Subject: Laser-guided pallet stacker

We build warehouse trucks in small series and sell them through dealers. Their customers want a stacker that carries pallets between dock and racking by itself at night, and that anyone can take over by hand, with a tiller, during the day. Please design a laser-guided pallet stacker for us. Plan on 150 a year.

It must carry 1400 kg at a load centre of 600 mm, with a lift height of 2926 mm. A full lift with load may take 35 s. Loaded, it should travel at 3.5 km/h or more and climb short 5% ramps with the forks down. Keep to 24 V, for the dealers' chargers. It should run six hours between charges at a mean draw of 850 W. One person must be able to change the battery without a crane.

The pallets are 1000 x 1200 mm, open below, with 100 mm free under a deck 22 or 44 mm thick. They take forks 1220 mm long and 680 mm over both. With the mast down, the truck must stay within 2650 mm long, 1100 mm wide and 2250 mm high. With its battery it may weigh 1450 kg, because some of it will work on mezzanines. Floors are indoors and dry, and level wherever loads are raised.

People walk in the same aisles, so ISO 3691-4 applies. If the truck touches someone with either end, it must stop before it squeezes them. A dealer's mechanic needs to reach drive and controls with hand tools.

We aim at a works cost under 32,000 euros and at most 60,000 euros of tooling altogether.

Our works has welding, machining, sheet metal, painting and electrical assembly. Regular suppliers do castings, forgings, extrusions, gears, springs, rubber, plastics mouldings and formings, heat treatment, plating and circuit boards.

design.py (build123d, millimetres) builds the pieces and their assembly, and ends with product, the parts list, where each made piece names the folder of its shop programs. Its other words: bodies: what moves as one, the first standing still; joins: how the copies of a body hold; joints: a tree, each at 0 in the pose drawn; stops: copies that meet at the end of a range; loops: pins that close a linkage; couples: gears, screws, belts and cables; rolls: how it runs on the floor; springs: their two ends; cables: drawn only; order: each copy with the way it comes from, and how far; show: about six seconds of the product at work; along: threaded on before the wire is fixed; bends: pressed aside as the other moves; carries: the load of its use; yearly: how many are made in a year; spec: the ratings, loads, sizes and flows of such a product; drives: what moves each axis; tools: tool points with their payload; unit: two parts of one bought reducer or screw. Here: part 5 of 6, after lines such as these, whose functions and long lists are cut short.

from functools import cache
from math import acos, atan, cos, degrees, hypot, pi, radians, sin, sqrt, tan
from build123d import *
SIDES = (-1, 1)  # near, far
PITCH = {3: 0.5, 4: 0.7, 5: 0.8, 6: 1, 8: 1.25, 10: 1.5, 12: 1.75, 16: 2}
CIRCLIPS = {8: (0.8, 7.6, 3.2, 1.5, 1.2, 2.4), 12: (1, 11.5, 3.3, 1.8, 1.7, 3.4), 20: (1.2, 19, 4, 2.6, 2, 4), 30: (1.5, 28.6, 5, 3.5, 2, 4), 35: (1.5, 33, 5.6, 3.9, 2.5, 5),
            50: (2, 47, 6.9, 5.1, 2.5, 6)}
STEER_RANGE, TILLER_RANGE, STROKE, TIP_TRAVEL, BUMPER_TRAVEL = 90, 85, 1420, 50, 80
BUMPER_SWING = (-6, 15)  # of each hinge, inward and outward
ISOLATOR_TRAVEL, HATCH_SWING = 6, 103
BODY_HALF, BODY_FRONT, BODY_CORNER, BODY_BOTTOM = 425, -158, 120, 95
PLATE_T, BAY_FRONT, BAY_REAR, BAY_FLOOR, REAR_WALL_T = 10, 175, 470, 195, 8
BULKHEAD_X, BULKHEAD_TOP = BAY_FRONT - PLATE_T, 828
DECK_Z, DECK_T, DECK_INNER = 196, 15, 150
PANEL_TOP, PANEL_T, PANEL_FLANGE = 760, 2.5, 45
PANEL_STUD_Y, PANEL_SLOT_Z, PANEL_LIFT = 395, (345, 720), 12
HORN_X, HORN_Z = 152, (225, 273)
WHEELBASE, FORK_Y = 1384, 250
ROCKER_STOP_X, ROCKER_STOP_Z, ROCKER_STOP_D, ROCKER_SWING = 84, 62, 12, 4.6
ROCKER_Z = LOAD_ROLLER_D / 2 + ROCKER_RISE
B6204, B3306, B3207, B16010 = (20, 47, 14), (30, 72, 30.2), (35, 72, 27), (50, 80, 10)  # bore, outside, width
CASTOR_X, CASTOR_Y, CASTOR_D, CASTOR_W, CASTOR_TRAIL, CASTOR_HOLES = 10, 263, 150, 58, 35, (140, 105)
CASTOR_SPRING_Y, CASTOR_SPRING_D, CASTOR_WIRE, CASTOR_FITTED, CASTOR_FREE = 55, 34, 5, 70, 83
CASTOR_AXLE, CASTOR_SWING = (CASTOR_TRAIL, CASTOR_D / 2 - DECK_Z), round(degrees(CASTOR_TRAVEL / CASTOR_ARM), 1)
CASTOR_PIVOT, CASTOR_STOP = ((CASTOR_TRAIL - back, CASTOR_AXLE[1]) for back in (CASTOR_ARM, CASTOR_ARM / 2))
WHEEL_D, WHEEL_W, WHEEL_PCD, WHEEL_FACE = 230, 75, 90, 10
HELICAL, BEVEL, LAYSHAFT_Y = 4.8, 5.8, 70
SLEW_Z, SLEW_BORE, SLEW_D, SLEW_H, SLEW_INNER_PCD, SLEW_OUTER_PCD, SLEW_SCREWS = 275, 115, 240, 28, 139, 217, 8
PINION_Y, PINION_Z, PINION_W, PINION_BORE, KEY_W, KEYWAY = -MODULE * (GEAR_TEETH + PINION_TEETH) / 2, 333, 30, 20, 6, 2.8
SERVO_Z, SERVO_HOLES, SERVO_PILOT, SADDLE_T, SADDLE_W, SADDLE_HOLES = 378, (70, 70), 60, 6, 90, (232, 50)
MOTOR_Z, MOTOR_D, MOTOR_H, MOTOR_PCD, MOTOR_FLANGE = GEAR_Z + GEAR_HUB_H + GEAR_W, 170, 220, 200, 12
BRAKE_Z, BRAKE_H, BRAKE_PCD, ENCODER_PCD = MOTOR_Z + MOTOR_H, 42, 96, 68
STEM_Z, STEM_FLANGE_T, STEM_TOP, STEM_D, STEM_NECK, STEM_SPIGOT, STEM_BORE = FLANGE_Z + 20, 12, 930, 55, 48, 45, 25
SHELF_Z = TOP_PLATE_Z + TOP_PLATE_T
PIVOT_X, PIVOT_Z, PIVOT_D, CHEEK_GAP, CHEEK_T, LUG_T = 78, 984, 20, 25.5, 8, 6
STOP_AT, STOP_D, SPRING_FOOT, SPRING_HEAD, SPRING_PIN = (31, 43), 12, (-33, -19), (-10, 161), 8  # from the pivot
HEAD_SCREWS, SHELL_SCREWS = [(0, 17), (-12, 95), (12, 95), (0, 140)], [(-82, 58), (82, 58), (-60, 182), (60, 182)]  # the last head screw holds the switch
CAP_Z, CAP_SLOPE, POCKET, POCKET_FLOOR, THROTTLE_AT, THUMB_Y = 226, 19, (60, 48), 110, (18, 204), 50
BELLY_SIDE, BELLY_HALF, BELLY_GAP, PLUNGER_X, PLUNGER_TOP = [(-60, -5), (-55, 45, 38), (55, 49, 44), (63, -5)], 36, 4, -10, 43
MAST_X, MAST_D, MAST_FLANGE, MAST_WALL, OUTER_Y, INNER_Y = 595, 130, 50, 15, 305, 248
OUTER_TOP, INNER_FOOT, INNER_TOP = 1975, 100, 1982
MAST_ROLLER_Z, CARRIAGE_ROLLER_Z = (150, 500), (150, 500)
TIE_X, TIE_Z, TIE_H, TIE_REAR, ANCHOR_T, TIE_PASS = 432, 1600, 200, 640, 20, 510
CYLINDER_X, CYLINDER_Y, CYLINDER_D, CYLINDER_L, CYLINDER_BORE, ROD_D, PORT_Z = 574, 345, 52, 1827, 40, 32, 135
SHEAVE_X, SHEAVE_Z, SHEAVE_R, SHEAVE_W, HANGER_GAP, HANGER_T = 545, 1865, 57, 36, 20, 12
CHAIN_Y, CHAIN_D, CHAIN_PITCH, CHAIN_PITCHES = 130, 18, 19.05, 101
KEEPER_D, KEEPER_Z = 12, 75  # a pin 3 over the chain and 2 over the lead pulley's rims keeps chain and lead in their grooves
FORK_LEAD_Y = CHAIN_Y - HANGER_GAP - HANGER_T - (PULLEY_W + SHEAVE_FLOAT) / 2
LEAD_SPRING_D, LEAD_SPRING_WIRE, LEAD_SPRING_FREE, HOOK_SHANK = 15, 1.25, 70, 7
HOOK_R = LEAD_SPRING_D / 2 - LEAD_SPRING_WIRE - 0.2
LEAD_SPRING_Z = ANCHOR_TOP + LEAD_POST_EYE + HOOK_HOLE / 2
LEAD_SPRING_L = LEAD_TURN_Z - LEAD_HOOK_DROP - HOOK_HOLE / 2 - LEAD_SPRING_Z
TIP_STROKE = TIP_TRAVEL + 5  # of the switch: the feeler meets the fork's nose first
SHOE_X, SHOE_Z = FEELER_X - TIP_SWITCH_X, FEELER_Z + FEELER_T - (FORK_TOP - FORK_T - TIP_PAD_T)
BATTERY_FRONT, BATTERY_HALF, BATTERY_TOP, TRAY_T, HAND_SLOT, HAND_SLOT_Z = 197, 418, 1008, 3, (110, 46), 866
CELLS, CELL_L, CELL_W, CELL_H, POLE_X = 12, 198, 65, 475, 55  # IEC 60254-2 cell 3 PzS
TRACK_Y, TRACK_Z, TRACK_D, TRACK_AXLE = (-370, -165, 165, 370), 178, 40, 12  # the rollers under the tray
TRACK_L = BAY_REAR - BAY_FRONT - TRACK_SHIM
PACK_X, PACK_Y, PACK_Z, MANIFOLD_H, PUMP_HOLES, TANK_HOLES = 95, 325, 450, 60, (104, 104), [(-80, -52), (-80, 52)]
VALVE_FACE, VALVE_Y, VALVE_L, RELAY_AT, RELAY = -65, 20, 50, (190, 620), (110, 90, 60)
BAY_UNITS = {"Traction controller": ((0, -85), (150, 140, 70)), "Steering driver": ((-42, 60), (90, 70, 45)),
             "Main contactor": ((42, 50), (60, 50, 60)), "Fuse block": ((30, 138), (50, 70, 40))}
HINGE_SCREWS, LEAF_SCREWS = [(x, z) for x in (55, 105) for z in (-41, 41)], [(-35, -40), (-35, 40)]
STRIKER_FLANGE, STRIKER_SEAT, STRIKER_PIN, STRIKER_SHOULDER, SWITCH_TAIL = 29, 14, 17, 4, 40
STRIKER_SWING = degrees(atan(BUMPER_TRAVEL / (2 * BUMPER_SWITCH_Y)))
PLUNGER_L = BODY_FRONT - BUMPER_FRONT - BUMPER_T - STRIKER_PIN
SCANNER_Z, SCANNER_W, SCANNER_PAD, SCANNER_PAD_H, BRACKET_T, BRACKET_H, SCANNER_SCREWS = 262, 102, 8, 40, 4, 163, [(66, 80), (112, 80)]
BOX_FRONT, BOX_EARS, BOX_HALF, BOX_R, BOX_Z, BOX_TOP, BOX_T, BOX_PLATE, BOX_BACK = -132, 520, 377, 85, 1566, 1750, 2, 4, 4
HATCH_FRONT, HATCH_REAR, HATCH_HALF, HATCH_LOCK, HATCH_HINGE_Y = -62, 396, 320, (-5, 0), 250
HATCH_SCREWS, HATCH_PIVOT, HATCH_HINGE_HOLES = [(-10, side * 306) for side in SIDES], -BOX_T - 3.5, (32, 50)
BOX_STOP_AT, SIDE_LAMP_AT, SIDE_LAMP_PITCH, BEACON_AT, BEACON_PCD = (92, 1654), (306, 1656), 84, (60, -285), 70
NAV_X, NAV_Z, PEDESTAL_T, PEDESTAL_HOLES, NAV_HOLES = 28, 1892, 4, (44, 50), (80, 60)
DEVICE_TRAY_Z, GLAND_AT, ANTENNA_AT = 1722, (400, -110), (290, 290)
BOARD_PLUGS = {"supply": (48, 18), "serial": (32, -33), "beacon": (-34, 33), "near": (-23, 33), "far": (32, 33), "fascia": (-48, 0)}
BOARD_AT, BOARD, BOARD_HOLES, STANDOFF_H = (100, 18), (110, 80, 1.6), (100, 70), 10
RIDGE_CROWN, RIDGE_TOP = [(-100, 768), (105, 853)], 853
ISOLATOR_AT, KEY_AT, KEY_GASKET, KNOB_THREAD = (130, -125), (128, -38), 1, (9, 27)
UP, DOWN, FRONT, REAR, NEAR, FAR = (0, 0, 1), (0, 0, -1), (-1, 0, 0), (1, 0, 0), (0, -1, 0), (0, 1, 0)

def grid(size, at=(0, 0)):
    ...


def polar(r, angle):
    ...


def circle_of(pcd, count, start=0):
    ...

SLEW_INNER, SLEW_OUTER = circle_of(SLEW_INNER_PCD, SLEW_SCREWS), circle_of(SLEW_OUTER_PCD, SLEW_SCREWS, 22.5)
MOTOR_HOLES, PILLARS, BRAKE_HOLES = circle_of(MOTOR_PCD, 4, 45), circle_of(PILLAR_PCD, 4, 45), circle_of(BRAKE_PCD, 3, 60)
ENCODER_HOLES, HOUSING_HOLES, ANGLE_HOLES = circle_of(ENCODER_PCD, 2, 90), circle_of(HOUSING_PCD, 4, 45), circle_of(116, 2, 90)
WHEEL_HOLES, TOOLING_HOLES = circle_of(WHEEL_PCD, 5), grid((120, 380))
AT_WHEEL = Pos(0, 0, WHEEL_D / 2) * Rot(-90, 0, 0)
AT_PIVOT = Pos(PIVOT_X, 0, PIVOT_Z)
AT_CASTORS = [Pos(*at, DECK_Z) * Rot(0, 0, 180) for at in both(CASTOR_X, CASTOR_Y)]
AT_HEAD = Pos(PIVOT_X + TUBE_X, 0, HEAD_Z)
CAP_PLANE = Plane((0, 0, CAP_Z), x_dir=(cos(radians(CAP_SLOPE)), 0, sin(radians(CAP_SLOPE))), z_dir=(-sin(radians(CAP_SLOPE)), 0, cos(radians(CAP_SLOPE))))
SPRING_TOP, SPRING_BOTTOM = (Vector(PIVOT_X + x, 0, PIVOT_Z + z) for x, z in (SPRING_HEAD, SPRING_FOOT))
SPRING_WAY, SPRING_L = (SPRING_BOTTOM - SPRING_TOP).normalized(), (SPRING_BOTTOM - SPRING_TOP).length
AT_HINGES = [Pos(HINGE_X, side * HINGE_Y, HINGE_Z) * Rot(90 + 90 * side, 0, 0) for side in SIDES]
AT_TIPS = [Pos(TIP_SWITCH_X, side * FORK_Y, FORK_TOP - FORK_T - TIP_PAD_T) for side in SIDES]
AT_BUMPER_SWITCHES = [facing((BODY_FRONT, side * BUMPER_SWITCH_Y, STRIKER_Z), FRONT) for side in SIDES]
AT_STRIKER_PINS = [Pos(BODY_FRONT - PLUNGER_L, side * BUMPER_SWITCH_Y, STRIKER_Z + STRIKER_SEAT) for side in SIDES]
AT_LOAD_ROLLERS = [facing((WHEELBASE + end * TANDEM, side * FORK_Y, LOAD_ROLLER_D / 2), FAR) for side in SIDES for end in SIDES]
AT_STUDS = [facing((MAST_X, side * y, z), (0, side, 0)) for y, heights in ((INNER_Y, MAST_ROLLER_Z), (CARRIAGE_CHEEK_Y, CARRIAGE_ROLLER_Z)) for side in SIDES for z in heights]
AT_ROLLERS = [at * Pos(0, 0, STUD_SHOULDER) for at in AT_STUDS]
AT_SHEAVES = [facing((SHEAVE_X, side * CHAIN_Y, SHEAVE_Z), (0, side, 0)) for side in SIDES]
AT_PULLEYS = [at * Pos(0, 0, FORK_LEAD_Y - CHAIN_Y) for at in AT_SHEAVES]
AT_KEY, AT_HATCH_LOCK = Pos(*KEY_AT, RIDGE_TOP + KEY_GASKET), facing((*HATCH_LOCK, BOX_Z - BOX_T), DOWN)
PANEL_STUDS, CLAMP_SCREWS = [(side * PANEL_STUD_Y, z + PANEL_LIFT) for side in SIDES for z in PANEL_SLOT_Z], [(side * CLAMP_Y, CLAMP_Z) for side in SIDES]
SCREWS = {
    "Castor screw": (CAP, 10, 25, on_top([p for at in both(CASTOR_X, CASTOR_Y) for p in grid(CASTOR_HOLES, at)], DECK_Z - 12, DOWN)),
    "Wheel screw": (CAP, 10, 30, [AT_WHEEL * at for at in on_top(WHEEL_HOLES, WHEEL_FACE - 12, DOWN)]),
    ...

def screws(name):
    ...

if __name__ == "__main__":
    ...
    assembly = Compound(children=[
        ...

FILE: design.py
        *screws("Pump screw"),  # Pump screw
        *screws("Tank screw"),  # Tank screw
        *screws("Cylinder screw"),  # Cylinder screw
        *screws("Tee screw"),  # Tee screw
        *screws("Heat sink screw"),  # Heat sink screw
        *screws("Controller screw"),  # Controller screw
        *screws("Relay screw"),  # Relay screw
        *screws("Charger screw"),  # Charger screw
        *screws("Horn screw"),  # Horn screw
        *screws("Track screw"),  # Track screw
        *screws("Console screw"),  # Console screw
        *screws("Inlet screw"),  # Inlet screw
        *screws("Earth screw"),  # Earth screw
        *screws("Hood side screw"),  # Hood side screw
        *screws("Hood top screw"),  # Hood top screw
        *screws("Rod screw"),  # Rod screw
        *screws("Sleeve screw"),  # Sleeve screw
        *screws("Draw wire screw"),  # Draw wire screw
        *screws("Duct screw"),  # Duct screw
        *screws("Strap screw"),  # Strap screw
        *screws("Height encoder screw"),  # Height encoder screw
        *screws("Limit sensor screw"),  # Limit sensor screw
        *screws("Tip switch screw"),  # Tip switch screw
        *screws("Feeler screw"),  # Feeler screw
        *screws("Hinge screw"),  # Hinge screw
        *screws("Band screw"),  # Band screw
        *screws("Striker screw"),  # Striker screw
        *screws("Bumper switch screw"),  # Bumper switch screw
        *screws("Bracket screw"),  # Bracket screw
        *screws("Scanner screw"),  # Scanner screw
        *screws("Box screw"),  # Box screw
        *screws("Device screw"),  # Device screw
        *screws("Board screw"),  # Board screw
        *screws("Fascia screw"),  # Fascia screw
        *screws("Display screw"),  # Display screw
        *screws("Side lamp screw"),  # Side lamp screw
        *screws("Beacon screw"),  # Beacon screw
        *screws("Pedestal screw"),  # Pedestal screw
        *screws("Nav screw"),  # Nav screw
        *screws("Hatch screw"),  # Hatch screw
        *screws("Hatch hinge screw"),  # Hatch hinge screw
    ])


# ---------------------------------------------------------------- the product

S235, S355, DC01, STAINLESS = "mild steel S235", "structural steel S355", "steel DC01", "stainless steel 304"
BLACK, GREY, RED, ZINC = "#1f2022 paint", "#4a4744 paint", "#e32228 paint", "zinc steel"
MOSTLY = {"aluminium": "aluminium 6061-T6", "brass": "brass C360", "copper": "copper", "stainless steel": STAINLESS, "ground steel": "bearing steel 100Cr6", "Cell": "PP", "Pack tank": "HDPE",
          "Load roller": "steel C45", "Castor wheel": "cast iron", "Drive wheel": "cast iron", "Gearbox case": "ductile iron", "Small weld nut": S235, "Castor spring": "spring steel",
          "Battery knob": "steel C45", "Rocker cross pin": "spring steel", "Lead spring": "spring steel", "Lead grip": "PA6", "Cable tie": "PA6"}


def made(material, finish, *names):
    return {name: {"folder": name.lower().replace(" ", "_"), "material": material, "finish": finish} for name in names}


def unit(sold_as, *parts):
    """A bought unit; each part is its name, finish, grams and, if it has them, threads."""
    return {name: {"bought": sold_as, "finish": finish, "material": MOSTLY.get(name) or MOSTLY.get(finish) or ("PC" if "plastic" in finish else "steel C45"), "grams": grams,
                   **({"threads": more[0]} if more else {})} for name, finish, grams, *more in parts}


def rubber(name, sold_as, grams):
    return {name: {"bought": sold_as, "material": "rubber NBR", "finish": "black rubber", "grams": grams}}


def tapped(d, low, high, at=((0, 0),), plane=Plane.XY, pitch=None, male=False):
    return [{"male": male, "d": d, "pitch": pitch or PITCH[d], "from": list(plane.from_local_coords((*p, low))), "to": list(plane.from_local_coords((*p, high)))} for p in at]


def one(*names, n=1):
    return [f"{name}-{n}" for name in names]


def some(name, first, last):
    return [f"{name}-{k}" for k in range(first, last + 1)]


def every(*names):
    return [copy for name in names for copy in some(name, 1, len(SCREWS[name][3]))]


def put(copies, way=UP, travel=60):
    return {"put": [copies] if isinstance(copies, str) else copies, "from": [round(c, 4) for c in way], "travel": travel}


def bring(copies, *moves):
    return {"put": copies, "path": moves}


def axis_of(place, sign=1):
    return list(place.z_axis.direction * sign)


def drive_in(name, first=1, last=None):
    _, _, length, places = SCREWS[name]
    return put(some(name, first, last or len(places)), axis_of(places[first - 1]), length + 5)


def group(name, *steps):
    return {"group": name, "steps": list(steps)}


def joined(how, copy, *others):
    return [[copy, other, how] for other in others]


def joint(name, kind, on, moves, at, axis, **more):
    return {"name": name, "type": kind, "on": on, "moves": moves, "at": list(at), "axis": list(axis), **more}


def run(d, body, *corners):
    """A cable's points on one body, each corner eased to a radius of 3.3 diameters."""
    spots = [Vector(c) for c in corners]
    ways = [(b - a).normalized() for a, b in zip(spots, spots[1:])]
    points = [(spots[0], ways[0])]
    for spot, a, b in zip(spots[1:], ways, ways[1:]):
        ease = 3.3 * d * tan(radians(a.get_angle(b)) / 2)
        points += [(spot - a * ease, a), (spot + b * ease, b)]
    return [[body, list(p), list(way)] for p, way in [*points, (spots[-1], ways[-1])]]


def cable(d, colour, *through):
    return {"d": d, "finish": colour, "through": [p for stretch in through for p in stretch]}


def lead(d, colour, *corners):
    return cable(d, f"{colour} rubber", run(d, "chassis", *corners))


def over_sheave(y):
    return [["inner mast", [SHEAVE_X + x, y, SHEAVE_Z + z], [z / SHEAVE_R, 0, -x / SHEAVE_R]] for x, z in (polar(SHEAVE_R, a) for a in range(180, -1, -45))]


def slung(d, colour, start, end, low=1610):
    """A lead that hangs between the undersides of two units in the control box."""
    return lead(d, colour, start, (*start[:2], low), (*end[:2], low), end)


def socket(name, z=DEVICE_TRAY_Z - STANDOFF_H - 2):
    return BOARD_AT[0] + BOARD_PLUGS[name][0], BOARD_AT[1] + BOARD_PLUGS[name][1], z


def up_duct(side, y, low, high, terminal):
    """From under the battery up a mast duct to the terminal rail."""
    return [(380, side * y, low), (515, side * y, low), (515, side * y, high), (470, side * 242, high), (400, side * 242, high), (400, terminal, high), (360, terminal, high)]


BARREL = tapped(22, -14, 0, pitch=1.5, male=True)
HAND = {-1: "near", 1: "far"}
EACH = list(zip((1, 2), SIDES))
HATCH_SCREW_OUT = 10 * 360

PIECES = {
    **made(S355, BLACK, "Leg", "Base plate", "Near outer channel", "Far outer channel", "Inner channel", "Anchor plate", "Crosshead plate", "Crosshead rib", "Sheave hanger", "Foot tie", "Rocker",
           "Carriage plate", "Carriage cheek", "Inner carriage rib", "Outer carriage rib", "Chain lug", "Fork heel", "Fork gusset", "Drive plate"),
    **made(S235, BLACK, "Side plate", "Bulkhead", "Battery floor", "Rear wall", "Mast brace", "Skirt", "Deck", "Drive rail", "Top arm", "Bulkhead gusset", "Side stop", "Scanner pad",
           "Top tie", "Cylinder sleeve", "Sleeve ear", "Conduit", "Conduit foot", "Conduit strap", "Crosshead band", "Top plate", "Tiller hub", "Tiller cheek", "Sensor cheek", "Tiller lug", "Tiller arm",
           "Battery wall", "Battery bottom", "Battery partition", "Battery lid", "Tip feeler", "Striker strip"),
    **made(S355, GREY, "Fork", "Fork stiffener", "Tip pad"),
    **made("cast steel", GREY, "Fork nose"),
    **made(DC01, "#2e2927 paint", "Box wall", "Box roof", "Box floor", "Box back", "Device tray", "Hatch"),
    **made(DC01, RED, "Side panel"),
    **made(S235, "#d9d9d4 paint", "Pedestal", "Pedestal top"),
    **made(S235, ZINC, "Servo saddle", "Pillar", "Castor shim", "Spring lug"),
    **made(S235, GREY, "Lead tube"),
    **made(S355, "blackened steel", "Stem", "Stem arm", "Stem flange", "Roller stud", "Stem housing", "Stem spacer", "Sheave spacer"),
    **made("alloy steel 42CrMo4", "blackened steel", "Rocker pin", "Roller axle", "Sheave pin", "Sheave", "Guide roller", "Steering gear", "Steering pinion"),
    **made("stainless steel 303", "stainless steel", "Pivot pin", "Stop pin"),
    **unit("headed pin with circlip groove 8 x 72", ("Spring foot pin", ZINC, 31)),
    "Spring head pin": {"bought": "ISO2338 8x35"}, "Striker nut": {"bought": "ISO7040 M6"},
    **unit("slotted spring pin ISO 8752 6 x 40, heavy duty, 26.04 kN", ("Rocker cross pin", "oiled spring steel", 5.289)),
    **unit("headed pin with circlip groove 12 x 84", ("Chain keeper", "blackened steel", 80)),
    **unit("shim rings DIN 988 20 x 28, pack of 1.5", ("Thrust shim", "steel", 3.5)),
    **unit("slotted shoulder screw DIN 923 M6 x 3", ("Panel stud", ZINC, 6, tapped(6, -9, 0, male=True))),
    **unit("slotted shoulder screw DIN 923 M6 x 4", ("Striker pin", ZINC, 6, tapped(6, -9, 0, male=True))),
    **unit("star knob 50, M10x20 stud, DIN 6336", ("Battery knob", "black plastic", 58, tapped(10, -20, 0, male=True))),
    **unit(f"flanged steel conveyor roller 40 x 264 on ball bearings, axle 12 x {TRACK_L} tapped M6, 160 kg", ("Track roller", ZINC, 750),
           ("Track axle", "steel", 300, tapped(6, 0, 15) + tapped(6, TRACK_L - 15, TRACK_L))),
    **unit("slotted shims 20 x 25 for M6, leaves of 0.25, up to 4 to suit", ("Track shim", "stainless steel", 7)),
    **made(STAINLESS, "stainless steel", "Fascia", "Near duct", "Far duct", "Scanner bracket", "Scanner cheek", "Scanner roof"),
    **made("aluminium 5052-H32", "aluminium", "Heat sink plate"),
    **made("ABS", "#e8202a plastic", "Hood", "Console"),

    **made("acetal (POM)", "black plastic", "Thrust plug", "Lead pulley"),
    "Bumper band": {"folder": "bumper_band", "material": "PC", "finish": "#e9b414 plastic", "flexible": True},
    **made("PC-ABS", "#26272a plastic", "Head front shell", "Head rear shell"),
    **made("PC-ABS", "#d8234a plastic", "Belly button"),
    **made("FR4", "green plastic", "Signal board"),
    **unit("polyurethane load wheel 80 x 70 on a steel hub, 700 kg", ("Load roller", "#5b4f47 plastic", 1150)),
    **unit(f"spring-loaded swivel castor 150 x 58 polyurethane, 6203 bearings, 600 kg, with two compression springs {CASTOR_WIRE} x {CASTOR_SPRING_D}, free length {CASTOR_FREE}, 43 N/mm each",
           ("Castor plate", ZINC, 2100), ("Castor fork", BLACK, 1900), ("Castor arm", BLACK, 1100), ("Castor spring", "blackened spring steel", 110), ("Castor wheel", "#2b2b2b plastic", 2900)),
    **unit("wheel gearbox 27.8:1, helical and spiral bevel reducer, oil bath, taper roller bearings, 500 N m",
           ("Gearbox case", "#51565c paint", 13000, tapped(8, SLEW_Z - WHEEL_D / 2 - 17, SLEW_Z - WHEEL_D / 2, SLEW_INNER)),
           ("Gearbox input", "steel", 280), ("Gearbox layshaft", "steel", 1500), ("Gearbox output", "steel", 3600, tapped(10, WHEEL_FACE, 30, WHEEL_HOLES))),
    **unit("polyurethane drive wheel 230 x 75, five bolts, 1200 kg", ("Drive wheel", "#3a332e plastic", 7200)),
    **unit("AC traction motor 24 V 1.5 kW 2600 rpm, with winding temperature sensor",
           ("Traction stator", "#9a9da1 paint", 15500, tapped(12, MOTOR_H - 24, MOTOR_H, PILLARS) + tapped(5, MOTOR_H - 12, MOTOR_H, BRAKE_HOLES)), ("Traction rotor", "steel", 8000)),
    **unit("spring-applied brake 16 N m, 24 V 28 W", ("Brake body", ZINC, 2200, tapped(4, BRAKE_H - 10, BRAKE_H, ENCODER_HOLES)), ("Brake disc", "steel", 250)),
    **unit("safety motor encoder, 1024 lines, two separate outputs, hollow shaft 20", ("Motor encoder", "black plastic", 90), ("Motor encoder disc", "steel", 40)),
    **unit("crossed roller slewing bearing 115 x 240 x 28, sealed, static 135 kN",
           ("Slewing outer ring", "ground steel", 4000, tapped(8, 0, SLEW_H, SLEW_OUTER)), ("Slewing inner ring", "ground steel", 3000)),
    **unit("steering servo motor 24 V 400 W with encoder and 40:1 planetary gearbox, 46 N m", ("Steering servo", BLACK, 3700), ("Steering servo shaft", "steel", 550, tapped(6, 0.5, 18))),
    **unit("parallel key DIN 6885 A 6 x 6 x 25", ("Pinion key", "steel", 6)),
    **unit("shaft end washer 6.6 x 28 x 2", ("Pinion washer", ZINC, 9)),
    **unit("absolute safety steering encoder, CANopen and a separate two-channel output, hollow shaft 55 with set screw", ("Angle encoder", "black plastic", 220),
           ("Angle encoder hub", "steel", 260, tapped(4, -35, -STEM_D / 2, [(0, -33.5)], Plane.YZ))),
    **unit("steering force sensor, load pin 16 with M16 x 1.5 stud, 5 kN, two channels, 24 V", ("Load pin", "stainless steel", 75, tapped(16, -STEM_FLANGE_T, 0, pitch=1.5, male=True))),
    **unit("sensor junction box with three keyed M8 sockets, 24 V", ("Tiller junction", "black plastic", 50)),
    **unit("inductive safety sensor M8 x 1 with lock nut, two channels, 24 V", ("Tilt sensor", "chrome", 15, tapped(8, 0.3 - CHEEK_T, 0, pitch=1, male=True))),
    **unit("sealed push button 12 mm, 1 NO, 24 V", ("Head button", "grey plastic", 5, tapped(12, -9, 0, pitch=0.75, male=True))),
    **unit("panel nut M12 x 0.75", ("Button nut", "grey plastic", 0.5, tapped(12, 0, 3, pitch=0.75))),
    "Load bearing inner ring": {"bought": "BEARING 6204"}, "Load bearing outer ring": {"bought": "BEARING 6204"},
    **unit("ball bearing 16010, 50 x 80 x 10", ("Stem bearing inner ring", "ground steel", 60), ("Stem bearing outer ring", "ground steel", 120)),
    # A sheave bears 15 kN; a guide roller 14 kN, or 21 with the load 100 off centre.
    **unit("double-row angular contact ball bearing 3306-2RS, 30 x 72 x 30.2, two lip seals, greased for life, static 30 kN",
           ("Sheave bearing inner ring", "ground steel", 160), ("Sheave bearing outer ring", "ground steel", 370)),
    **unit("double-row angular contact ball bearing 3207-2RS, 35 x 72 x 27, two lip seals, greased for life, static 30 kN",
           ("Guide bearing inner ring", "ground steel", 140), ("Guide bearing outer ring", "ground steel", 300)),
    **rubber("Stem seal", "shaft seal 48 x 68 x 7", 22), **rubber("Key gasket", "panel gasket 22 x 29 x 1", 0.4), **rubber("Console washer", "rubber washer 6.4 x 12 x 1.6, 90 Shore A", 0.2),
    **{name: {"bought": f"shaft circlip DIN 471 {d} x {t}, groove {groove} x {t + 0.1:.1f}", "material": "spring steel", "finish": "blackened spring steel", "grams": grams, "flexible": True}
       for name, d, grams in (("Pivot circlip", PIVOT_D, 1.3), ("Stop circlip", STOP_D, 0.5), ("Small circlip", SPRING_PIN, 0.2), ("Sheave circlip", B3306[0], 3.3), ("Guide circlip", B3207[0], 4),
                              ("Keeper circlip", KEEPER_D, 0.5), ("Stem circlip", B16010[0], 10))
       for t, groove, *_ in [CIRCLIPS[d]]},
    **unit("gas spring with eyes 6/15, stroke 60, length 185, 400 N, eyes for 8 mm pins", ("Gas spring tube", BLACK, 80), ("Gas spring rod", "chrome", 60)),
    **unit("tiller switch unit with throttle and reversing plunger, CAN, 24 V",
           ("Tiller switch", "black plastic", 260, tapped(5, POCKET[0] / 2 - 10, POCKET[0] / 2, HEAD_SCREWS[-1:], Plane.YZ)),
           ("Belly plunger", "black plastic", 15), ("Throttle", "steel", 45)),
    **unit("butterfly lever for an 8 mm shaft with flat, brass insert for an M4 set screw", ("Thumb lever", "#303134 plastic", 20, tapped(4, 2, 14, plane=Plane.YZ))),
    **unit("single-acting hydraulic cylinder 40/32 x 1420, 180 bar, with wiper, rod seal and guide rings",
           ("Cylinder barrel", "#262a33 paint", 13500, tapped(16, -CYLINDER_D / 2, -10, [(0, PORT_Z - BODY_BOTTOM)], Plane.YZ, 1.5) + tapped(12, 0, 19)),
           ("Cylinder rod", "chrome", 10000, tapped(12, INNER_TOP - BODY_BOTTOM - 26, INNER_TOP - BODY_BOTTOM))),
    **unit("hose burst valve M16 x 1.5", ("Burst valve", ZINC, 70, tapped(16, -12, 0, pitch=1.5, male=True))),
    # Each chain comes cut to length, pinned to its two anchors; the 2 kg of links between them are not counted
    **unit(f"anchor M16 x 83 with clevis pin and split pin, fitted to one end of a leaf chain LH1223 of {CHAIN_PITCHES} pitches, 49 kN",
           ("Chain anchor", "blackened steel", 310, tapped(16, -45, 38, male=True))),
    **unit(f"extension spring with hooks {LEAD_SPRING_WIRE} x {LEAD_SPRING_D}, free length {LEAD_SPRING_FREE}, 0.27 N/mm, initial tension 4 N", ("Lead spring", ZINC, 16)),
    **unit("spring anchor post M6 x 12 with eye", ("Lead post", ZINC, 6, tapped(6, -12, 0, male=True))),
    **unit("strain relief clamp with eye, angled, for 5 mm cable", ("Lead grip", "black plastic", 5)),
    **unit("black UV-stabilised nylon cable tie, 7.6 wide, 300 long", ("Cable tie", "black plastic", 4)),
    "Small washer": {"bought": "ISO7089 M6"}, "Large washer": {"bought": "ISO7089 M8"},
    **rubber("Cable bush", "push-in cable grommet for a 12 mm hole", 1), **rubber("Feeler buffer", "rubber buffer profile, D section 110 x 30, 36 long", 110),
    **rubber("Conduit bush", "grommet strip, 105 long", 3), **rubber("Narrow grommet", "grommet strip, 190 long", 7), **rubber("Wide grommet", "grommet strip, 315 long", 12),
    **unit("cable gland M16 x 1.5", ("Cable gland", "black plastic", 6, tapped(16, -8, 0, pitch=1.5, male=True))),
    "Anchor nut": {"bought": "ISO4032 M16"}, "Rocker stop": {"bought": "ISO2338 12x35"},
    **unit("weld nut DIN 929 M4", ("Small weld nut", "steel", 1.3, tapped(4, 0, 3.5))),
    **unit("shoulder screw 8 x 12, M6, ISO 7379, 12.9", ("Feeler guide", "blackened steel", 11, tapped(6, -11, -2.6, male=True))),
    **unit("safety draw-wire encoder 2000 mm, two separate outputs, 24 V", ("Height encoder", "#2f5f9e plastic", 420)),
    **unit("inductive proximity sensor 40 x 40, side sensing, flush, range 15 mm, 24 V", ("Limit sensor", "black plastic", 120)),
    **unit(f"spring-return plunger switch, opens at 5 of {TIP_STROKE} mm, metal case, 2 NC, 24 V", ("Tip switch", BLACK, 420),
           ("Tip plunger", "blackened steel", 130, tapped(4, SHOE_Z, SHOE_Z + 10, [(SHOE_X + x, 0) for x in (-9, 9)]))),
    **unit("sensor lead splitter, one to two, bulkhead M12 x 1 with cord grip", ("Lead splitter", "chrome", 30, tapped(12, 0, ANCHOR_T, pitch=1, male=True))),
    **unit("photoelectric sensor M18 x 1, 24 V", ("Pallet sensor", "chrome", 55, tapped(18, -18, 0, pitch=1, male=True))),
    **unit("lead-acid traction cell 3 PzS 270, 2 V 270 Ah, 198 x 65 x 475", ("Cell", "#d8d6cc plastic", 16200)),
    **unit("hydraulic power pack 24 V 3 kW, gear pump 7 l/min, 160 bar, check, relief and proportional lowering valves, cavity for a blocking valve, 6 l tank with 5 l of oil",
           ("Pack manifold", "aluminium", 5200, tapped(10, BULKHEAD_X - PACK_X - 20, BULKHEAD_X - PACK_X, [(side * 41, MANIFOLD_H / 2) for side in SIDES], Plane.YZ)
            + tapped(6, MANIFOLD_H - 16, MANIFOLD_H, grid(PUMP_HOLES)) + tapped(20, VALVE_FACE, VALVE_FACE + 15, [(-VALVE_Y, MANIFOLD_H / 2)], Plane.YZ, 1.5)),
           ("Pack motor", BLACK, 12500), ("Pack tank", "#e6e0c8 plastic", 5100, tapped(6, -12, 0, TANK_HOLES))),
    **unit("solenoid cartridge seat valve 2/2, normally closed, M20 x 1.5, 20 l/min, 250 bar, 24 V 18 W", ("Blocking valve", BLACK, 330, tapped(20, -12, 0, pitch=1.5, male=True))),
    **unit("hydraulic tee block G3/8 with flow regulator and 11 bar pressure switch, 24 V", ("Hose tee", ZINC, 800), ("Slack switch", ZINC, 50)),
    **unit("AC motor controller 24 V 250 A with brake, contactor and valve outputs, CAN", ("Traction controller", "black plastic", 1900)),
    **unit("servo driver 24 V 60 A, CAN", ("Steering driver", "#3b4d66 plastic", 420)),
    **unit("sealed main contactor 24 V 300 A with mirror contact", ("Main contactor", "black plastic", 620)),
    **unit("fuse block with a 0 V bar and two plus bars: switched 150 A pump, 100 A traction, 30 A steering; unswitched 40 A charger, 10 A controls", ("Fuse block", "#8a8d90 plastic", 270)),
    **unit("safety relay module 24 V 3 W, two channels, five force-guided contact paths of 6 A and a feedback contact", ("Safety relay", "#ecd82c plastic", 450)),
    **unit("battery charger 24 V 30 A, isolated from the mains, with drive interlock", ("Charger", "#9a9da1 paint", 1700)),
    **unit("IEC appliance inlet C14, 10 A, with fuse, screwed", ("Mains inlet", "black plastic", 20)),
    **unit("earth ring terminal M6 with toothed face", ("Earth lug", "copper", 1)),
    **unit("battery connector 350 A, two poles, keyed, with pull handle", ("Battery socket", "#c0281e plastic", 330), ("Battery plug", "#c0281e plastic", 390)),
    **unit("horn 24 V 1.5 A", ("Horn", BLACK, 260, tapped(8, 0, 10, [(0, 0), (HORN_Z[1] - HORN_Z[0], 0)]))),
    **unit("emergency battery disconnect switch 24 V 300 A, push off, pull on, with detent", ("Isolator", "black plastic", 440),
           ("Isolator rod", ZINC, 40, tapped(8, *[RIDGE_TOP - SHELF_Z + z for z in KNOB_THREAD], male=True))),
    **unit("mushroom knob 54, M8", ("Isolator knob", "#dc2238 plastic", 45, tapped(8, *KNOB_THREAD))),
    **unit("double-action spring hinge 120, stainless, centred with 0.2 N m, with safety switch that opens at 2 degrees either way, 2 NC, 24 V", ("Hinge plate", "stainless steel", 560),
           ("Hinge leaf", "stainless steel", 260, tapped(5, -8, -2, LEAF_SCREWS, Plane.XZ))),
    **unit("safety limit switch with spring plunger, 15 N, opens at 5 of 80 mm, 2 NC, 24 V", ("Bumper switch", "#8b8378 paint", 450),
           ("Bumper plunger", ZINC, 170, tapped(6, STRIKER_SEAT - 12, STRIKER_SEAT, [(0, PLUNGER_L)], Plane.YZ))),
    **unit("safety laser scanner 270 degrees, 24 V 8 W",
           ("Safety scanner", "#ecd82c plastic", 900, tapped(5, -51, -41, SCANNER_SCREWS, Plane.XZ) + tapped(5, 41, 51, SCANNER_SCREWS, Plane.XZ)), ("Safety scanner optics", "black plastic", 300)),
    **unit("navigation laser scanner 360 degrees, Ethernet, 24 V 10 W", ("Nav scanner base", "#3fb3a6 plastic", 260, tapped(5, 0, 10, grid(NAV_HOLES))),
           ("Nav scanner body", "#55565e plastic", 380), ("Nav scanner window", "#7e1c2c plastic", 120), ("Nav scanner cap", "#55565e plastic", 40)),
    **unit("amber LED beacon 24 V 6 W", ("Beacon", "#f2601a plastic", 350, tapped(5, 0, 10, circle_of(BEACON_PCD, 3)))),
    **unit("amber LED side marker lamp 24 V 2 W", ("Side lamp", "#ee7414 plastic", 80)),
    **unit("touch display 4.3 inch, 24 V 4 W", ("Display", "#a9a7a4 plastic", 300, tapped(4, 0, 5.5, [(side * 48, 0) for side in SIDES]))),
    **unit("key switch 22 mm, 24 V", ("Key switch", "chrome", 45, BARREL), ("Switch key", "black plastic", 8)),
    **unit("green LED pilot lamp 22 mm, 24 V", ("Pilot lamp", "#149a6c plastic", 22, BARREL)),
    **unit("green push button 22 mm, 1 NO, 24 V", ("Start button", "chrome", 40, BARREL), ("Start cap", "#149a6c plastic", 3)),
    **unit("red push button 22 mm, 1 NC, 24 V", ("Halt button", "chrome", 40, BARREL), ("Halt cap", "#dc2238 plastic", 3)),
    **unit("yellow push button 22 mm, 2 NO, 24 V", ("Reset button", "chrome", 40, BARREL), ("Reset cap", "#e9b414 plastic", 3)),
    **unit("two-position selector 22 mm, 2 NO and 1 NC, 24 V", ("Mode switch", "chrome", 40, BARREL), ("Mode knob", "black plastic", 4)),
    **unit("one-piece emergency stop mushroom 40 for a 22 mm hole, 2 NC, 24 V", ("Emergency stop body", "chrome", 42, BARREL), ("Emergency stop head", "#e2334b plastic", 14)),
    **unit("panel nut M22 x 1.5", ("Panel nut", "grey plastic", 2, tapped(22, 0, 6, pitch=1.5))),
    **unit("quarter-turn cam lock 22 mm with detent, cam 45, offset 12", ("Lock", "chrome", 35, BARREL), ("Lock plug", "chrome", 18), ("Lock cam", ZINC, 26)),
    # The hatch weighs 10.5 N m on its two hinges: unlocked, it sinks by itself and offers its edge to the hand.
    **unit("cranked torque hinge 80 x 48, 4 N m", ("Hatch hinge", BLACK, 70), ("Hatch leaf", BLACK, 40)),
    **unit("fanless industrial computer 24 V 35 W, Ethernet, isolated CAN, RS-485 and four digital inputs", ("Computer", "#70757b paint", 1900)),
    **unit("safety controller 24 V 6 W, two channels, monitors for speed, steering angle, height and lean, safe outputs, Ethernet", ("Safety controller", "#ecd82c plastic", 620)),
    **unit("isolated DC converter 24 V to 24 V 150 W", ("Converter", "#b4b7ba paint", 600)),
    **unit("industrial wireless client and Ethernet switch 24 V 5 W", ("Wireless client", "#2f5f9e plastic", 280)),
    **unit("roof antenna 2.4 and 5 GHz, M16 x 1.5 stud with coaxial socket", ("Antenna", "black plastic", 90, tapped(16, -12, 0, pitch=1.5, male=True))),
    **unit("three-tier terminal blocks on 35 mm rail, 72 ways, with separate plus and 0 V groups for battery and clean supply", ("Terminal rail", "#8a8d90 plastic", 450)),
    **unit("two-axis safety inclination sensor with gyro, two channels, 24 V 1 W", ("Level sensor", "black plastic", 60)),
    **unit("hexagon standoff M3 x 10, male and female", ("Standoff", "brass", 2, tapped(3, -7, 0) + tapped(3, -STANDOFF_H - 6, -STANDOFF_H, male=True))),
    **{name: {"bought": f"{standard} M{d}x{length}"} for name, (standard, d, length, _) in SCREWS.items()},
}

BODIES = {
    "chassis": ["Base plate-1"],
    "drive unit": [*one("Gearbox case", "Slewing inner ring", "Steering gear", "Traction stator", "Brake body", "Motor encoder", "Stem flange", "Load pin", "Tiller junction"),
                   *some("Pillar", 1, 4), *every("Gear screw", "Steering dog", "Motor screw", "Brake screw", "Motor encoder screw", "Stem screw", "Junction screw")],
    "stem": [*one("Stem", "Stem arm", "Stem circlip", "Angle encoder hub", "Tiller hub", "Tiller cheek", "Sensor cheek", "Tilt sensor", "Pivot pin", "Pivot circlip", "Stop pin", "Stop circlip",
                  "Spring foot pin", "Small circlip"), "Cable bush-3", *some("Stem bearing inner ring", 1, 2), *every("Encoder hub screw", "Hub screw")],
    "drive wheel": [*one("Gearbox output", "Drive wheel"), *every("Wheel screw")],
    "layshaft": ["Gearbox layshaft-1"],
    "traction rotor": one("Traction rotor", "Gearbox input", "Brake disc", "Motor encoder disc"),
    "steering pinion": one("Steering servo shaft", "Steering pinion", "Pinion key", "Pinion washer", "Pinion screw"),
    "tiller": [*one("Tiller arm", "Head front shell", "Head rear shell", "Tiller switch", "Spring head pin"), *some("Tiller lug", 1, 2), *every("Head screw", "Shell screw", "Spring lug screw"),
               *some("Spring lug", 1, 2), *some("Head button", 1, 4), *some("Button nut", 1, 4)],
    "gas spring tube": ["Gas spring tube-1"],
    "gas spring rod": ["Gas spring rod-1"],
    "belly button": one("Belly plunger", "Belly button"),
    "throttle": ["Throttle-1", *some("Thumb lever", 1, 2), *every("Thumb lever screw")],
    "isolator knob": one("Isolator rod", "Isolator knob"),
    "hatch": [*one("Hatch", "Lock"), "Panel nut-11", *some("Hatch leaf", 1, 2), *some("Hatch hinge screw", 1, 4), *some("Small weld nut", 1, 4)],
    "hatch cam": one("Lock plug", "Lock cam"),
    "inner mast": [*one("Foot tie", "Crosshead plate", "Crosshead band", "Crosshead rib", "Draw wire screw"),
                   *[c for n in (1, 2) for c in one("Inner channel", "Cylinder rod", "Rod screw", "Sheave pin", "Sheave circlip", "Sheave bearing inner ring", "Chain keeper", "Keeper circlip", n=n)],
                   *[c for n in range(1, 5) for c in one("Sheave hanger", "Sheave spacer", "Roller stud", "Guide bearing inner ring", "Guide circlip", "Thrust shim", "Thrust plug", n=n)]],
    "carriage": ["Carriage plate-1", *[c for n in (1, 2) for c in one("Carriage cheek", "Chain lug", "Fork", "Fork nose", "Tip pad", "Tip switch", "Feeler guide", "Pallet sensor", "Lead splitter", n=n)],
                 *some("Inner carriage rib", 1, 2), *some("Outer carriage rib", 1, 2), *some("Fork heel", 1, 2), *some("Fork gusset", 1, 2), *some("Lead tube", 1, 2),
                 *some("Fork stiffener", 1, 4), *some("Chain anchor", 3, 4), *some("Anchor nut", 5, 8), *every("Tip switch screw"),
                 *[c for n in range(5, 9) for c in one("Roller stud", "Guide bearing inner ring", "Guide circlip", "Thrust shim", "Thrust plug", n=n)]],
    "bumper": ["Striker strip-1", *some("Small washer", 5, 7), *some("Striker nut", 1, 3), *every("Striker screw")],
    **{f"guide roller {n}": one("Guide roller", "Guide bearing outer ring", n=n) for n in range(1, 9)},
    **{f"load roller {n}": [f"Load roller-{n}", *some("Load bearing outer ring", 2 * n - 1, 2 * n)] for n in range(1, 5)},
    **{f"track roller {n}": [f"Track roller-{n}"] for n in range(1, 5)},
    **{f"{HAND[side]} {name}": copies for n, side in EACH for name, copies in {
        "sheave": one("Sheave", "Sheave bearing outer ring", n=n),
        "lead pulley": [f"Lead pulley-{n}"],
        "plunger": one("Bumper plunger", "Striker pin", n=n),
        "bogie": [*some("Rocker", 2 * n - 1, 2 * n), *some("Roller axle", 2 * n - 1, 2 * n), *some("Load bearing inner ring", 4 * n - 3, 4 * n)],
        "castor": [f"Castor fork-{n}", *some("Castor spring", 2 * n - 1, 2 * n)],
        "castor arm": [f"Castor arm-{n}"],
        "castor wheel": [f"Castor wheel-{n}"],
        "feeler": [*one("Tip plunger", "Tip feeler", "Feeler buffer", n=n), *some("Feeler screw", 2 * n - 1, 2 * n)],
        "hatch screw": [f"Hatch screw-{n}"],
        "side panel": [f"Side panel-{n}"],
        "bumper leaf": [f"Hinge leaf-{n}", *some("Band screw", 2 * n - 1, 2 * n)],
    }.items()},
}

JOINTS = [
    joint("steer", "hinge", "chassis", "drive unit", (0, 0, SLEW_Z + SLEW_H / 2), UP, range=[-STEER_RANGE, STEER_RANGE]),
    # In manual mode the servo follows the force on the load pin and leaves the hand 10 N m; in automatic mode a force there stops the truck.
    joint("stem", "hinge", "chassis", "stem", (0, 0, SHELF_Z + B16010[2] / 2), UP, range=[-STEER_RANGE, STEER_RANGE]),
    joint("traction", "hinge", "drive unit", "drive wheel", AT_WHEEL.position, FAR),
    joint("lift", "slide", "chassis", "inner mast", (CYLINDER_X, -CYLINDER_Y, 1000), UP, range=[0, STROKE]),
    joint("carriage", "slide", "inner mast", "carriage", (MAST_X, 0, CARRIAGE_ROLLER_Z[0]), UP, range=[0, STROKE]),
    joint("layshaft", "hinge", "drive unit", "layshaft", (0, LAYSHAFT_Y, WHEEL_D), UP),
    joint("traction rotor", "hinge", "drive unit", "traction rotor", (0, 0, MOTOR_Z), UP),
    joint("steering pinion", "hinge", "chassis", "steering pinion", (0, PINION_Y, SERVO_Z), UP),
    joint("tiller", "hinge", "stem", "tiller", AT_PIVOT.position, NEAR, range=[0, TILLER_RANGE], holds_by="hand"),  # its gas spring swings it back
    joint("gas spring eye", "hinge", "tiller", "gas spring tube", SPRING_TOP, FAR),
    joint("gas spring", "slide", "gas spring tube", "gas spring rod", SPRING_TOP + SPRING_WAY * 100, -SPRING_WAY, range=[-3, 57]),
    joint("belly button", "slide", "tiller", "belly button", (AT_HEAD * CAP_PLANE.location * Pos(PLUNGER_X, 0, -20)).position, -CAP_PLANE.z_dir, range=[0, 4], holds_by=one("Tiller switch", "Belly plunger")),
    joint("throttle", "hinge", "tiller", "throttle", (AT_HEAD * Pos(THROTTLE_AT[0], 0, THROTTLE_AT[1])).position, FAR, range=[-20, 20], holds_by=one("Tiller switch", "Throttle")),
    # the truck stops from 0.3 m/s within the bumper's travel; above that speed, and at any speed in the path of their own brackets, the safety scanners must stop it
    *[joint(name, "slide", "chassis", f"{HAND[side]} plunger", AT_BUMPER_SWITCHES[n - 1].position, REAR, range=[0, BUMPER_TRAVEL], holds_by=one("Bumper switch", "Bumper plunger", n=n))
      for name, (n, side) in zip(("bumper", "far bumper"), EACH)],
    joint("striker", "hinge", "near plunger", "bumper", AT_STRIKER_PINS[0].position, UP, range=[-STRIKER_SWING, STRIKER_SWING]),
    joint("isolator", "slide", "chassis", "isolator knob", (*ISOLATOR_AT, SHELF_Z + 50), DOWN, range=[0, ISOLATOR_TRAVEL], holds_by=one("Isolator", "Isolator rod")),
    joint("hatch", "hinge", "chassis", "hatch", (HATCH_REAR, 0, BOX_Z + HATCH_PIVOT), NEAR, range=[0, HATCH_SWING], holds_by=one("Hatch hinge", "Hatch leaf"),
          after={"hatch lock": 90, "near hatch screw": HATCH_SCREW_OUT, "far hatch screw": HATCH_SCREW_OUT, "tiller": 45}),
    joint("hatch lock", "hinge", "hatch", "hatch cam", AT_HATCH_LOCK.position, UP, range=[0, 90], holds_by=one("Lock", "Lock plug")),
    *[joint(f"guide roller {n}", "hinge", "inner mast" if n < 5 else "carriage", f"guide roller {n}", at.position, FAR) for n, at in enumerate(AT_ROLLERS, 1)],
    *[each for n, side in EACH for name in [HAND[side]] for each in (
        joint(f"{name} sheave", "hinge", "inner mast", f"{name} sheave", AT_SHEAVES[n - 1].position, FAR),
        joint(f"{name} lead pulley", "hinge", "inner mast", f"{name} lead pulley", AT_PULLEYS[n - 1].position, FAR),
        joint(f"{name} bogie", "hinge", "chassis", f"{name} bogie", (WHEELBASE, side * FORK_Y, ROCKER_Z), FAR, range=[-ROCKER_SWING, ROCKER_SWING]),
        joint(f"{name} castor", "hinge", "chassis", f"{name} castor", (CASTOR_X, side * CASTOR_Y, DECK_Z - 20), UP),
        # Each castor presses with 1.1 kN, 0.6 to 1.6 over its travel, and leaves the rest of the axle's load on the drive wheel.
        joint(f"{name} castor arm", "hinge", f"{name} castor", f"{name} castor arm", (AT_CASTORS[n - 1] * Pos(CASTOR_PIVOT[0], 0, CASTOR_PIVOT[1])).position, FAR,
              range=[-CASTOR_SWING, CASTOR_SWING]),
        joint(f"{name} castor wheel", "hinge", f"{name} castor arm", f"{name} castor wheel", (CASTOR_X - CASTOR_TRAIL, side * CASTOR_Y, CASTOR_D / 2), FAR),
        # Forks first, the safety controller holds automatic travel to 0.2 m/s: 5 mm to trip, 20 of delay and 16 of braking lie within the feeler's travel.
        joint(f"{name} feeler", "slide", "carriage", f"{name} feeler", (AT_TIPS[n - 1] * Pos(25, 0, -14)).position, FRONT, range=[0, TIP_TRAVEL], holds_by=one("Tip switch", "Tip plunger", n=n)),
        joint(f"{name} hatch screw", "screw", "chassis", f"{name} hatch screw", (*HATCH_SCREWS[n - 1], BOX_Z), DOWN, pitch=PITCH[4], range=[0, HATCH_SCREW_OUT], comes_out=True),
        joint(f"{name} side panel", "slide", "chassis", f"{name} side panel", (BAY_FRONT + PANEL_T / 2, *PANEL_STUDS[2 * n - 1]), UP, range=[0, 2 * PANEL_LIFT], lifts_off=True),
        joint(f"{name} bumper hinge", "hinge", "chassis", f"{name} bumper leaf", AT_HINGES[n - 1].position, (0, 0, -side), range=list(BUMPER_SWING), flexes="Bumper band-1"))],
    *[joint(f"load roller {n}", "hinge", "near bogie" if n < 3 else "far bogie", f"load roller {n}", at.position, FAR) for n, at in enumerate(AT_LOAD_ROLLERS, 1)],
    *[joint(f"track roller {n}", "hinge", "chassis", f"track roller {n}", (BATTERY_FRONT + 7, y, TRACK_Z), REAR) for n, y in enumerate(TRACK_Y, 1)],
]

# Welds are MAG fillets; the stainless bracket is TIG welded, the weld nuts are projection welded, and the lead tubes are brazed by torch at four places.
# Screws and set screws in steel go in with medium threadlocker, but for those of hood, hatch and earth. Pivot pins and the steering gear are greased.
JOINS = [
    *joined("weld", "Base plate-1", *one("Near outer channel", "Far outer channel", "Rear wall", "Conduit foot")),
    *joined("weld", "Mast brace-1", *one("Near outer channel", "Far outer channel", "Rear wall")),
    *joined("weld", "Top tie-1", *one("Near outer channel", "Far outer channel", "Anchor plate")),
    *joined("weld", "Battery floor-1", *one("Rear wall", "Bulkhead")),
    *joined("weld", "Skirt-1", "Bulkhead-1", *some("Scanner pad", 1, 2)),
    *[each for n in (1, 2) for each in (
        *joined("weld", f"Leg-{n}", *one("Base plate", "Bulkhead")),
        *joined("weld", f"Side plate-{n}", *one("Base plate", "Rear wall", "Battery floor", "Bulkhead", "Mast brace")),
        *joined("weld", f"Deck-{n}", "Bulkhead-1", "Skirt-1", f"Drive rail-{n}"),
        *joined("weld", f"Bulkhead gusset-{n}", *one("Bulkhead", "Skirt")),
        *joined("linked", f"Lead spring-{n}", *one("Lead post", "Lead grip", n=n)), [f"Lead tube-{n}", f"Fork-{n}", "solder"],
        [f"Rocker cross pin-{n}", f"Leg-{n}", "press"], [f"Spring lug-{n}", "Spring head pin-1", "press"], [f"Cable tie-{n}", "Cylinder barrel-1", "tie"],
        [f"Top arm-{n}", "Bulkhead-1", "weld"], [f"Side stop-{n}", "Skirt-1", "weld"], [f"Conduit-{n}", "Conduit foot-1", "weld"], [f"Cylinder sleeve-{n}", f"Sleeve ear-{n}", "weld"],
        *joined("weld", f"Inner channel-{n}", "Foot tie-1", "Crosshead plate-1", *some("Roller stud", 2 * n - 1, 2 * n)),
        *joined("weld", f"Carriage cheek-{n}", "Carriage plate-1", *one("Chain lug", "Inner carriage rib", n=n), *some("Roller stud", 2 * n + 3, 2 * n + 4)),
        *joined("weld", "Carriage plate-1", *one("Chain lug", "Fork", "Fork heel", "Fork gusset", "Inner carriage rib", "Outer carriage rib", n=n), *some("Fork stiffener", 2 * n - 1, 2 * n)),
        *joined("weld", f"Fork-{n}", *one("Fork nose", "Fork heel", "Fork gusset", "Tip pad", n=n), *some("Fork stiffener", 2 * n - 1, 2 * n)),
        [f"Feeler buffer-{n}", f"Tip feeler-{n}", "glue"], [f"Tiller lug-{n}", "Tiller arm-1", "weld"],
        [f"Battery wall-{n}", "Battery bottom-1", "weld"], *joined("press", f"Leg-{n}", *some("Rocker stop", 2 * n - 1, 2 * n)),
        ["Battery lid-1", f"Battery wall-{n}", "rests"], [f"Sheave-{n}", f"Sheave bearing outer ring-{n}", "press"])],
    *joined("weld", "Crosshead plate-1", "Crosshead band-1", "Crosshead rib-1", *some("Sheave hanger", 1, 4)), *joined("weld", "Crosshead rib-1", *some("Sheave hanger", 1, 4)),
    *joined("weld", "Battery partition-1", "Battery bottom-1", "Battery wall-2"), *joined("weld", "Hatch-1", *some("Small weld nut", 1, 4)),
    *joined("weld", "Box wall-1", *one("Box roof", "Box floor", "Box back"), *some("Small weld nut", 5, 12)),
    *joined("weld", "Box roof-1", *one("Device tray", "Box back")),
    ["Box floor-1", "Box back-1", "weld"], ["Battery wall-1", "Battery wall-2", "weld"], ["Stem-1", "Stem arm-1", "weld"], *joined("weld", "Tiller hub-1", *one("Tiller cheek", "Sensor cheek")),
    *joined("weld", "Pedestal top-1", *some("Pedestal", 1, 2)), *[each for n in (1, 2) for each in joined("weld", f"Scanner bracket-{n}", *one("Scanner cheek", "Scanner roof", n=n))],
    *[[cell, "Battery bottom-1", "rests"] for cell in some("Cell", 1, CELLS)],
    *[each for n in range(1, 9) for each in (
        [f"Guide roller-{n}", f"Guide bearing outer ring-{n}", "press"], [f"Roller stud-{n}", f"Guide bearing inner ring-{n}", "press"], [f"Roller stud-{n}", f"Thrust plug-{n}", "press"],
        [f"Load roller-{(n + 1) // 2}", f"Load bearing outer ring-{n}", "press"], [f"Roller axle-{(n + 1) // 2}", f"Load bearing inner ring-{n}", "press"])],
    *[[f"Rocker-{first + i}", f"Roller axle-{first + j}", "press"] for first in (1, 3) for i in (0, 1) for j in (0, 1)],
    *joined("press", "Stem-1", *some("Stem bearing inner ring", 1, 2)), ["Stem housing-1", "Stem seal-1", "press"],
    ["Cable bush-1", "Scanner bracket-2", "press"], ["Cable bush-5", "Scanner bracket-1", "press"], *joined("press", "Box back-1", "Cable bush-2", "Wide grommet-1", *some("Narrow grommet", 1, 2)),
    ["Cable bush-3", "Sensor cheek-1", "press"], ["Cable bush-4", "Mast brace-1", "press"], *[[f"Conduit bush-{n}", f"Conduit-{2 - n % 2}", "press"] for n in range(1, 5)],
    ["Belly button-1", "Belly plunger-1", "glue"],
]


def bogie(n, side):
    steps = []
    for k in (2 * n - 1, 2 * n):
        steps += [group(f"roller {k}", put(f"Load roller-{k}"), put(f"Roller axle-{k}", FAR, 100),
                        put(one("Load bearing inner ring", "Load bearing outer ring", n=2 * k - 1), NEAR), put(one("Load bearing inner ring", "Load bearing outer ring", n=2 * k), FAR)),
                  put(f"@roller {k}", FAR)]
    return [group(f"bogie {n}", put(f"Rocker-{2 * n - 1}"), *steps, put(f"Rocker-{2 * n}", FAR)), put(f"@bogie {n}", UP, 100), put(f"Rocker pin-{n}", (0, side, 0), 160),
            put(f"Rocker cross pin-{n}"), put(some("Rocker stop", 2 * n - 1, 2 * n), NEAR)]


def guide_rollers(first):
    return [step for n in range(first, first + 4) for out in [AT_STUDS[n - 1]] for step in (
        group(f"guide {n}", put(f"Guide roller-{n}"), put(one("Guide bearing inner ring", "Guide bearing outer ring", n=n), axis_of(out, -1))),
        put(f"@guide {n}", axis_of(out)), *[put(copy, axis_of(out), 20) for copy in one("Guide circlip", "Thrust shim", "Thrust plug", n=n)])]


def chain_anchor(n):
    return [group(f"anchor {n}", put(f"Chain anchor-{n}"), put(f"Anchor nut-{2 * n - 1}", DOWN, 65)), put(f"@anchor {n}", UP, 50), put(f"Anchor nut-{2 * n}", DOWN, 30)]


def tensioner(n, side):
    hooked = [{**put(f"{name}-{n}", FRONT, 20), "turn": {"at": [SHEAVE_X - SHEAVE_R, side * FORK_LEAD_Y, LEAD_SPRING_Z + z], "axis": way, "angle": 102}}
              for name, z, way in (("Lead post", HOOK_R, FAR), ("Lead grip", LEAD_SPRING_L - HOOK_R, NEAR))]
    return [group(f"tensioner {n}", put(f"Lead spring-{n}"), *hooked), put(f"@tensioner {n}", UP, 20)]


def panel_device(copies, place, nut):
    return [put(copies, axis_of(place), 50), put(f"Panel nut-{nut}", axis_of(place, -1), 45)]

ORDER = [
    group("chassis", put("Base plate-1"), put(some("Leg", 1, 2), DOWN), put(one("Near outer channel", "Far outer channel", "Conduit foot")), put("Conduit-1", FRONT), put("Conduit-2", FRONT),
          put("Mast brace-1", FRONT, 120), put("Rear wall-1", FRONT), put("Side plate-1", NEAR), put("Side plate-2", FAR), put("Battery floor-1", FRONT, 320), put("Bulkhead-1", FRONT),
          put([*some("Deck", 1, 2), *some("Top arm", 1, 2)], FRONT), put(some("Drive rail", 1, 2)), put("Skirt-1", FRONT, 350), put(some("Bulkhead gusset", 1, 2), FRONT),
          put("Side stop-1", NEAR), put("Side stop-2", FAR), put("Scanner pad-1", (-1, -1, 0)), put("Scanner pad-2", (-1, 1, 0)),
          put("Top tie-1", FRONT, 140), put("Anchor plate-1", DOWN)),
    put("@chassis"),
    *bogie(1, -1), *bogie(2, 1),
    *[bring(one("Track axle", "Track roller", n=n), (0, 0, -48), (0, -TRACK_Y[n - 1], 0), (-312, 0, 0), (0, 0, -150)) for n in (1, 4, 2, 3)],
    drive_in("Track screw", 1, 4), bring(some("Track shim", 1, 4), (0, 0, -40), (-120, 0, 0), (0, 0, -150)), drive_in("Track screw", 5, 8),
    put(some("Castor shim", 1, 2), DOWN, 120),
    *[put([*one("Castor plate", "Castor fork", "Castor arm", "Castor wheel", n=n), *some("Castor spring", 2 * n - 1, 2 * n)], DOWN, 120) for n in (1, 2)], drive_in("Castor screw"),
    put(one("Hose tee", "Slack switch"), FRONT), bring(every("Tee screw"), (-360, 0, 0), (0, 0, 300)),
    bring(["Horn-1"], (0, 0, 5), (0, 30, 0), (0, 0, 200), (-350, 0, 0)), drive_in("Horn screw"), put("Charger-1", UP, 15), drive_in("Charger screw"),
    put("Mains inlet-1", FAR), drive_in("Inlet screw"), put("Earth lug-1"), drive_in("Earth screw"), put(some("Conduit bush", 1, 2), DOWN, 20),
    group("drive unit", put("Drive plate-1"), put(one("Slewing outer ring", "Slewing inner ring"), DOWN), drive_in("Slewing screw"),
          put(one("Gearbox case", "Gearbox input", "Gearbox layshaft", "Gearbox output"), DOWN), drive_in("Steering stop"),
          group("gear", put("Steering gear-1"), drive_in("Steering dog")), put("@gear"), drive_in("Gear screw"),
          put("Drive wheel-1", NEAR, 150), drive_in("Wheel screw"),
          put(one("Traction stator", "Traction rotor"), UP, 100), drive_in("Motor screw"), put(one("Brake body", "Brake disc"), UP, 80), drive_in("Brake screw"),
          put(one("Motor encoder", "Motor encoder disc")), drive_in("Motor encoder screw"),
          group("servo", put("Servo saddle-1"), put(one("Steering servo", "Steering servo shaft")), drive_in("Servo screw"), put("Pinion key-1", FAR, 20),
                put("Steering pinion-1", DOWN), put("Pinion washer-1", DOWN), drive_in("Pinion screw")),
          put("@servo", UP, 60), drive_in("Saddle screw"), put(some("Pillar", 1, 4)),
          group("flange", put("Stem flange-1"), put("Load pin-1"), put("Tiller junction-1", DOWN), drive_in("Junction screw")), put("@flange"), drive_in("Stem screw")),
    put("@drive unit", UP, 850), drive_in("Drive plate screw"),
    put(some("Panel stud", 1, 4), REAR, 20),
    group("power pack", put("Pack manifold-1"), put("Pack tank-1", DOWN, 80), drive_in("Tank screw"), put("Pack motor-1"), drive_in("Pump screw"), put("Blocking valve-1", FRONT, 35)),
    put("@power pack", FRONT, 350), drive_in("Pack screw"), put("Safety relay-1", FRONT, 350), drive_in("Relay screw"),
    group("motor controls", put("Heat sink plate-1"), put(one(*BAY_UNITS), FRONT), drive_in("Controller screw")), put("@motor controls", FRONT, 350), drive_in("Heat sink screw"),
    group("top plate", put("Top plate-1"), put(one("Angle encoder", "Angle encoder hub"), DOWN), drive_in("Angle encoder screw"),
          group("stem", put("Stem arm-1"), put("Stem-1")), put("@stem", DOWN, 230), put(one("Stem bearing inner ring", "Stem bearing outer ring"), UP, 190), put("Stem spacer-1", UP, 190),
          put(one("Stem bearing inner ring", "Stem bearing outer ring", n=2), UP, 190), put("Stem circlip-1", UP, 190), put("Stem housing-1", UP, 190), drive_in("Housing screw"),
          put("Stem seal-1", UP, 190), drive_in("Encoder hub screw"), put(one("Isolator", "Isolator rod")), drive_in("Isolator screw")),
    put("@top plate", UP, 230), drive_in("Top plate screw"), put("Battery socket-1", REAR, 110), drive_in("Socket screw"),
    group("console", put("Console-1"), put("Key gasket-1"), *panel_device(one("Key switch", "Switch key", n=2), AT_KEY, 12)),
    put("@console", UP, 140), put(some("Console washer", 1, 2), REAR), drive_in("Console screw"), put("Isolator knob-1", UP, 30),
    put("Near duct-1", FRONT, 40), put("Far duct-1", FRONT, 40), drive_in("Duct screw", 1, 4), drive_in("Duct screw", 5, 8),
    *[step for n, side in EACH for step in (
        bring(one("Cylinder barrel", "Cylinder rod", n=n), (0, 0, 780), (0, side * 150, 0)), group(f"sleeve {n}", put(f"Cylinder sleeve-{n}"), put(f"Sleeve ear-{n}", REAR)),
        put(f"@sleeve {n}", UP, 320), drive_in("Sleeve screw", 2 * n - 1, 2 * n))],
    drive_in("Cylinder screw"), bring(some("Burst valve", 1, 2), (-180, 0, 0), (0, 0, -120)),
    group("mast", put("Crosshead plate-1"), put([*some("Inner channel", 1, 2), *some("Sheave hanger", 1, 4)], DOWN), put("Crosshead rib-1", FRONT), put(one("Crosshead band", "Foot tie"), FRONT, 170),
          put(some("Roller stud", 1, 2), NEAR), put(some("Roller stud", 3, 4), FAR), *guide_rollers(1),
          *[step for n, side in EACH for step in (
              group(f"sheave {n}", put(f"Sheave-{n}"), put(one("Sheave bearing inner ring", "Sheave bearing outer ring", n=n), (0, side, 0)),
                    put(f"Sheave spacer-{2 * n}", (0, side, 0)), put(f"Sheave spacer-{2 * n - 1}", (0, -side, 0))),
              put(f"@sheave {n}", DOWN, 120), put(f"Chain keeper-{n}", (0, -side, 0), 90), put(f"Lead pulley-{n}", DOWN, 120), put(f"Sheave pin-{n}", (0, -side, 0), 90),
              put(one("Sheave circlip", "Keeper circlip", n=n), (0, side, 0), 15))],
          group("carriage", put("Carriage plate-1"), put(some("Carriage cheek", 1, 2), FRONT), put(some("Chain lug", 1, 2), FRONT, 130),
                put(some("Roller stud", 5, 6), NEAR), put(some("Roller stud", 7, 8), FAR), put(some("Fork", 1, 2), REAR), put(some("Lead tube", 1, 2), DOWN),
                put([*some("Fork stiffener", 1, 4), *some("Tip pad", 1, 2)], DOWN),
                put(some("Fork nose", 1, 2), REAR), put("Fork heel-1", NEAR), put("Fork heel-2", FAR), put(some("Fork gusset", 1, 2)),
                put([*some("Inner carriage rib", 1, 2), *some("Outer carriage rib", 1, 2)], FRONT), *guide_rollers(5), put(some("Lead splitter", 1, 2), DOWN, 35), *chain_anchor(3), *chain_anchor(4),
                *[put(one("Tip switch", "Tip plunger", n=n), DOWN) for n in (1, 2)], drive_in("Tip switch screw"), put(some("Tip feeler", 1, 2), DOWN), drive_in("Feeler screw"),
                put(some("Feeler buffer", 1, 2), REAR), put(some("Feeler guide", 1, 2), DOWN, 30), put(some("Pallet sensor", 1, 2), FRONT, 30)),
          put("@carriage", DOWN, 500)),
    put("@mast", UP, 2000), drive_in("Rod screw"), *chain_anchor(1), *chain_anchor(2), put("Conduit strap-1", UP, 30), drive_in("Strap screw"), put(some("Conduit bush", 3, 4), UP, 20),
    drive_in("Draw wire screw"), put("Height encoder-1", UP, 190), put(every("Height encoder screw"), UP, 200), put("Limit sensor-1", DOWN), drive_in("Limit sensor screw"),
    *tensioner(1, -1), *tensioner(2, 1), put("Cable bush-4", UP, 20), {"put": some("Cable tie", 1, 2), "in_place": "tied"},
    group("battery", put("Battery bottom-1"), put("Battery wall-1", FRONT, 300), put("Battery partition-1"), put("Battery wall-2", REAR, 300),
          *[put(some("Cell", 1, CELLS)[k::2], UP, 830) for k in (0, 1)]),
    put("@battery", NEAR, 900), bring(some("Battery knob", 1, 2), (-30, 0, 0), (0, 0, 260)), bring(["Battery plug-1"], (50, 0, 0), (0, 0, 260)),
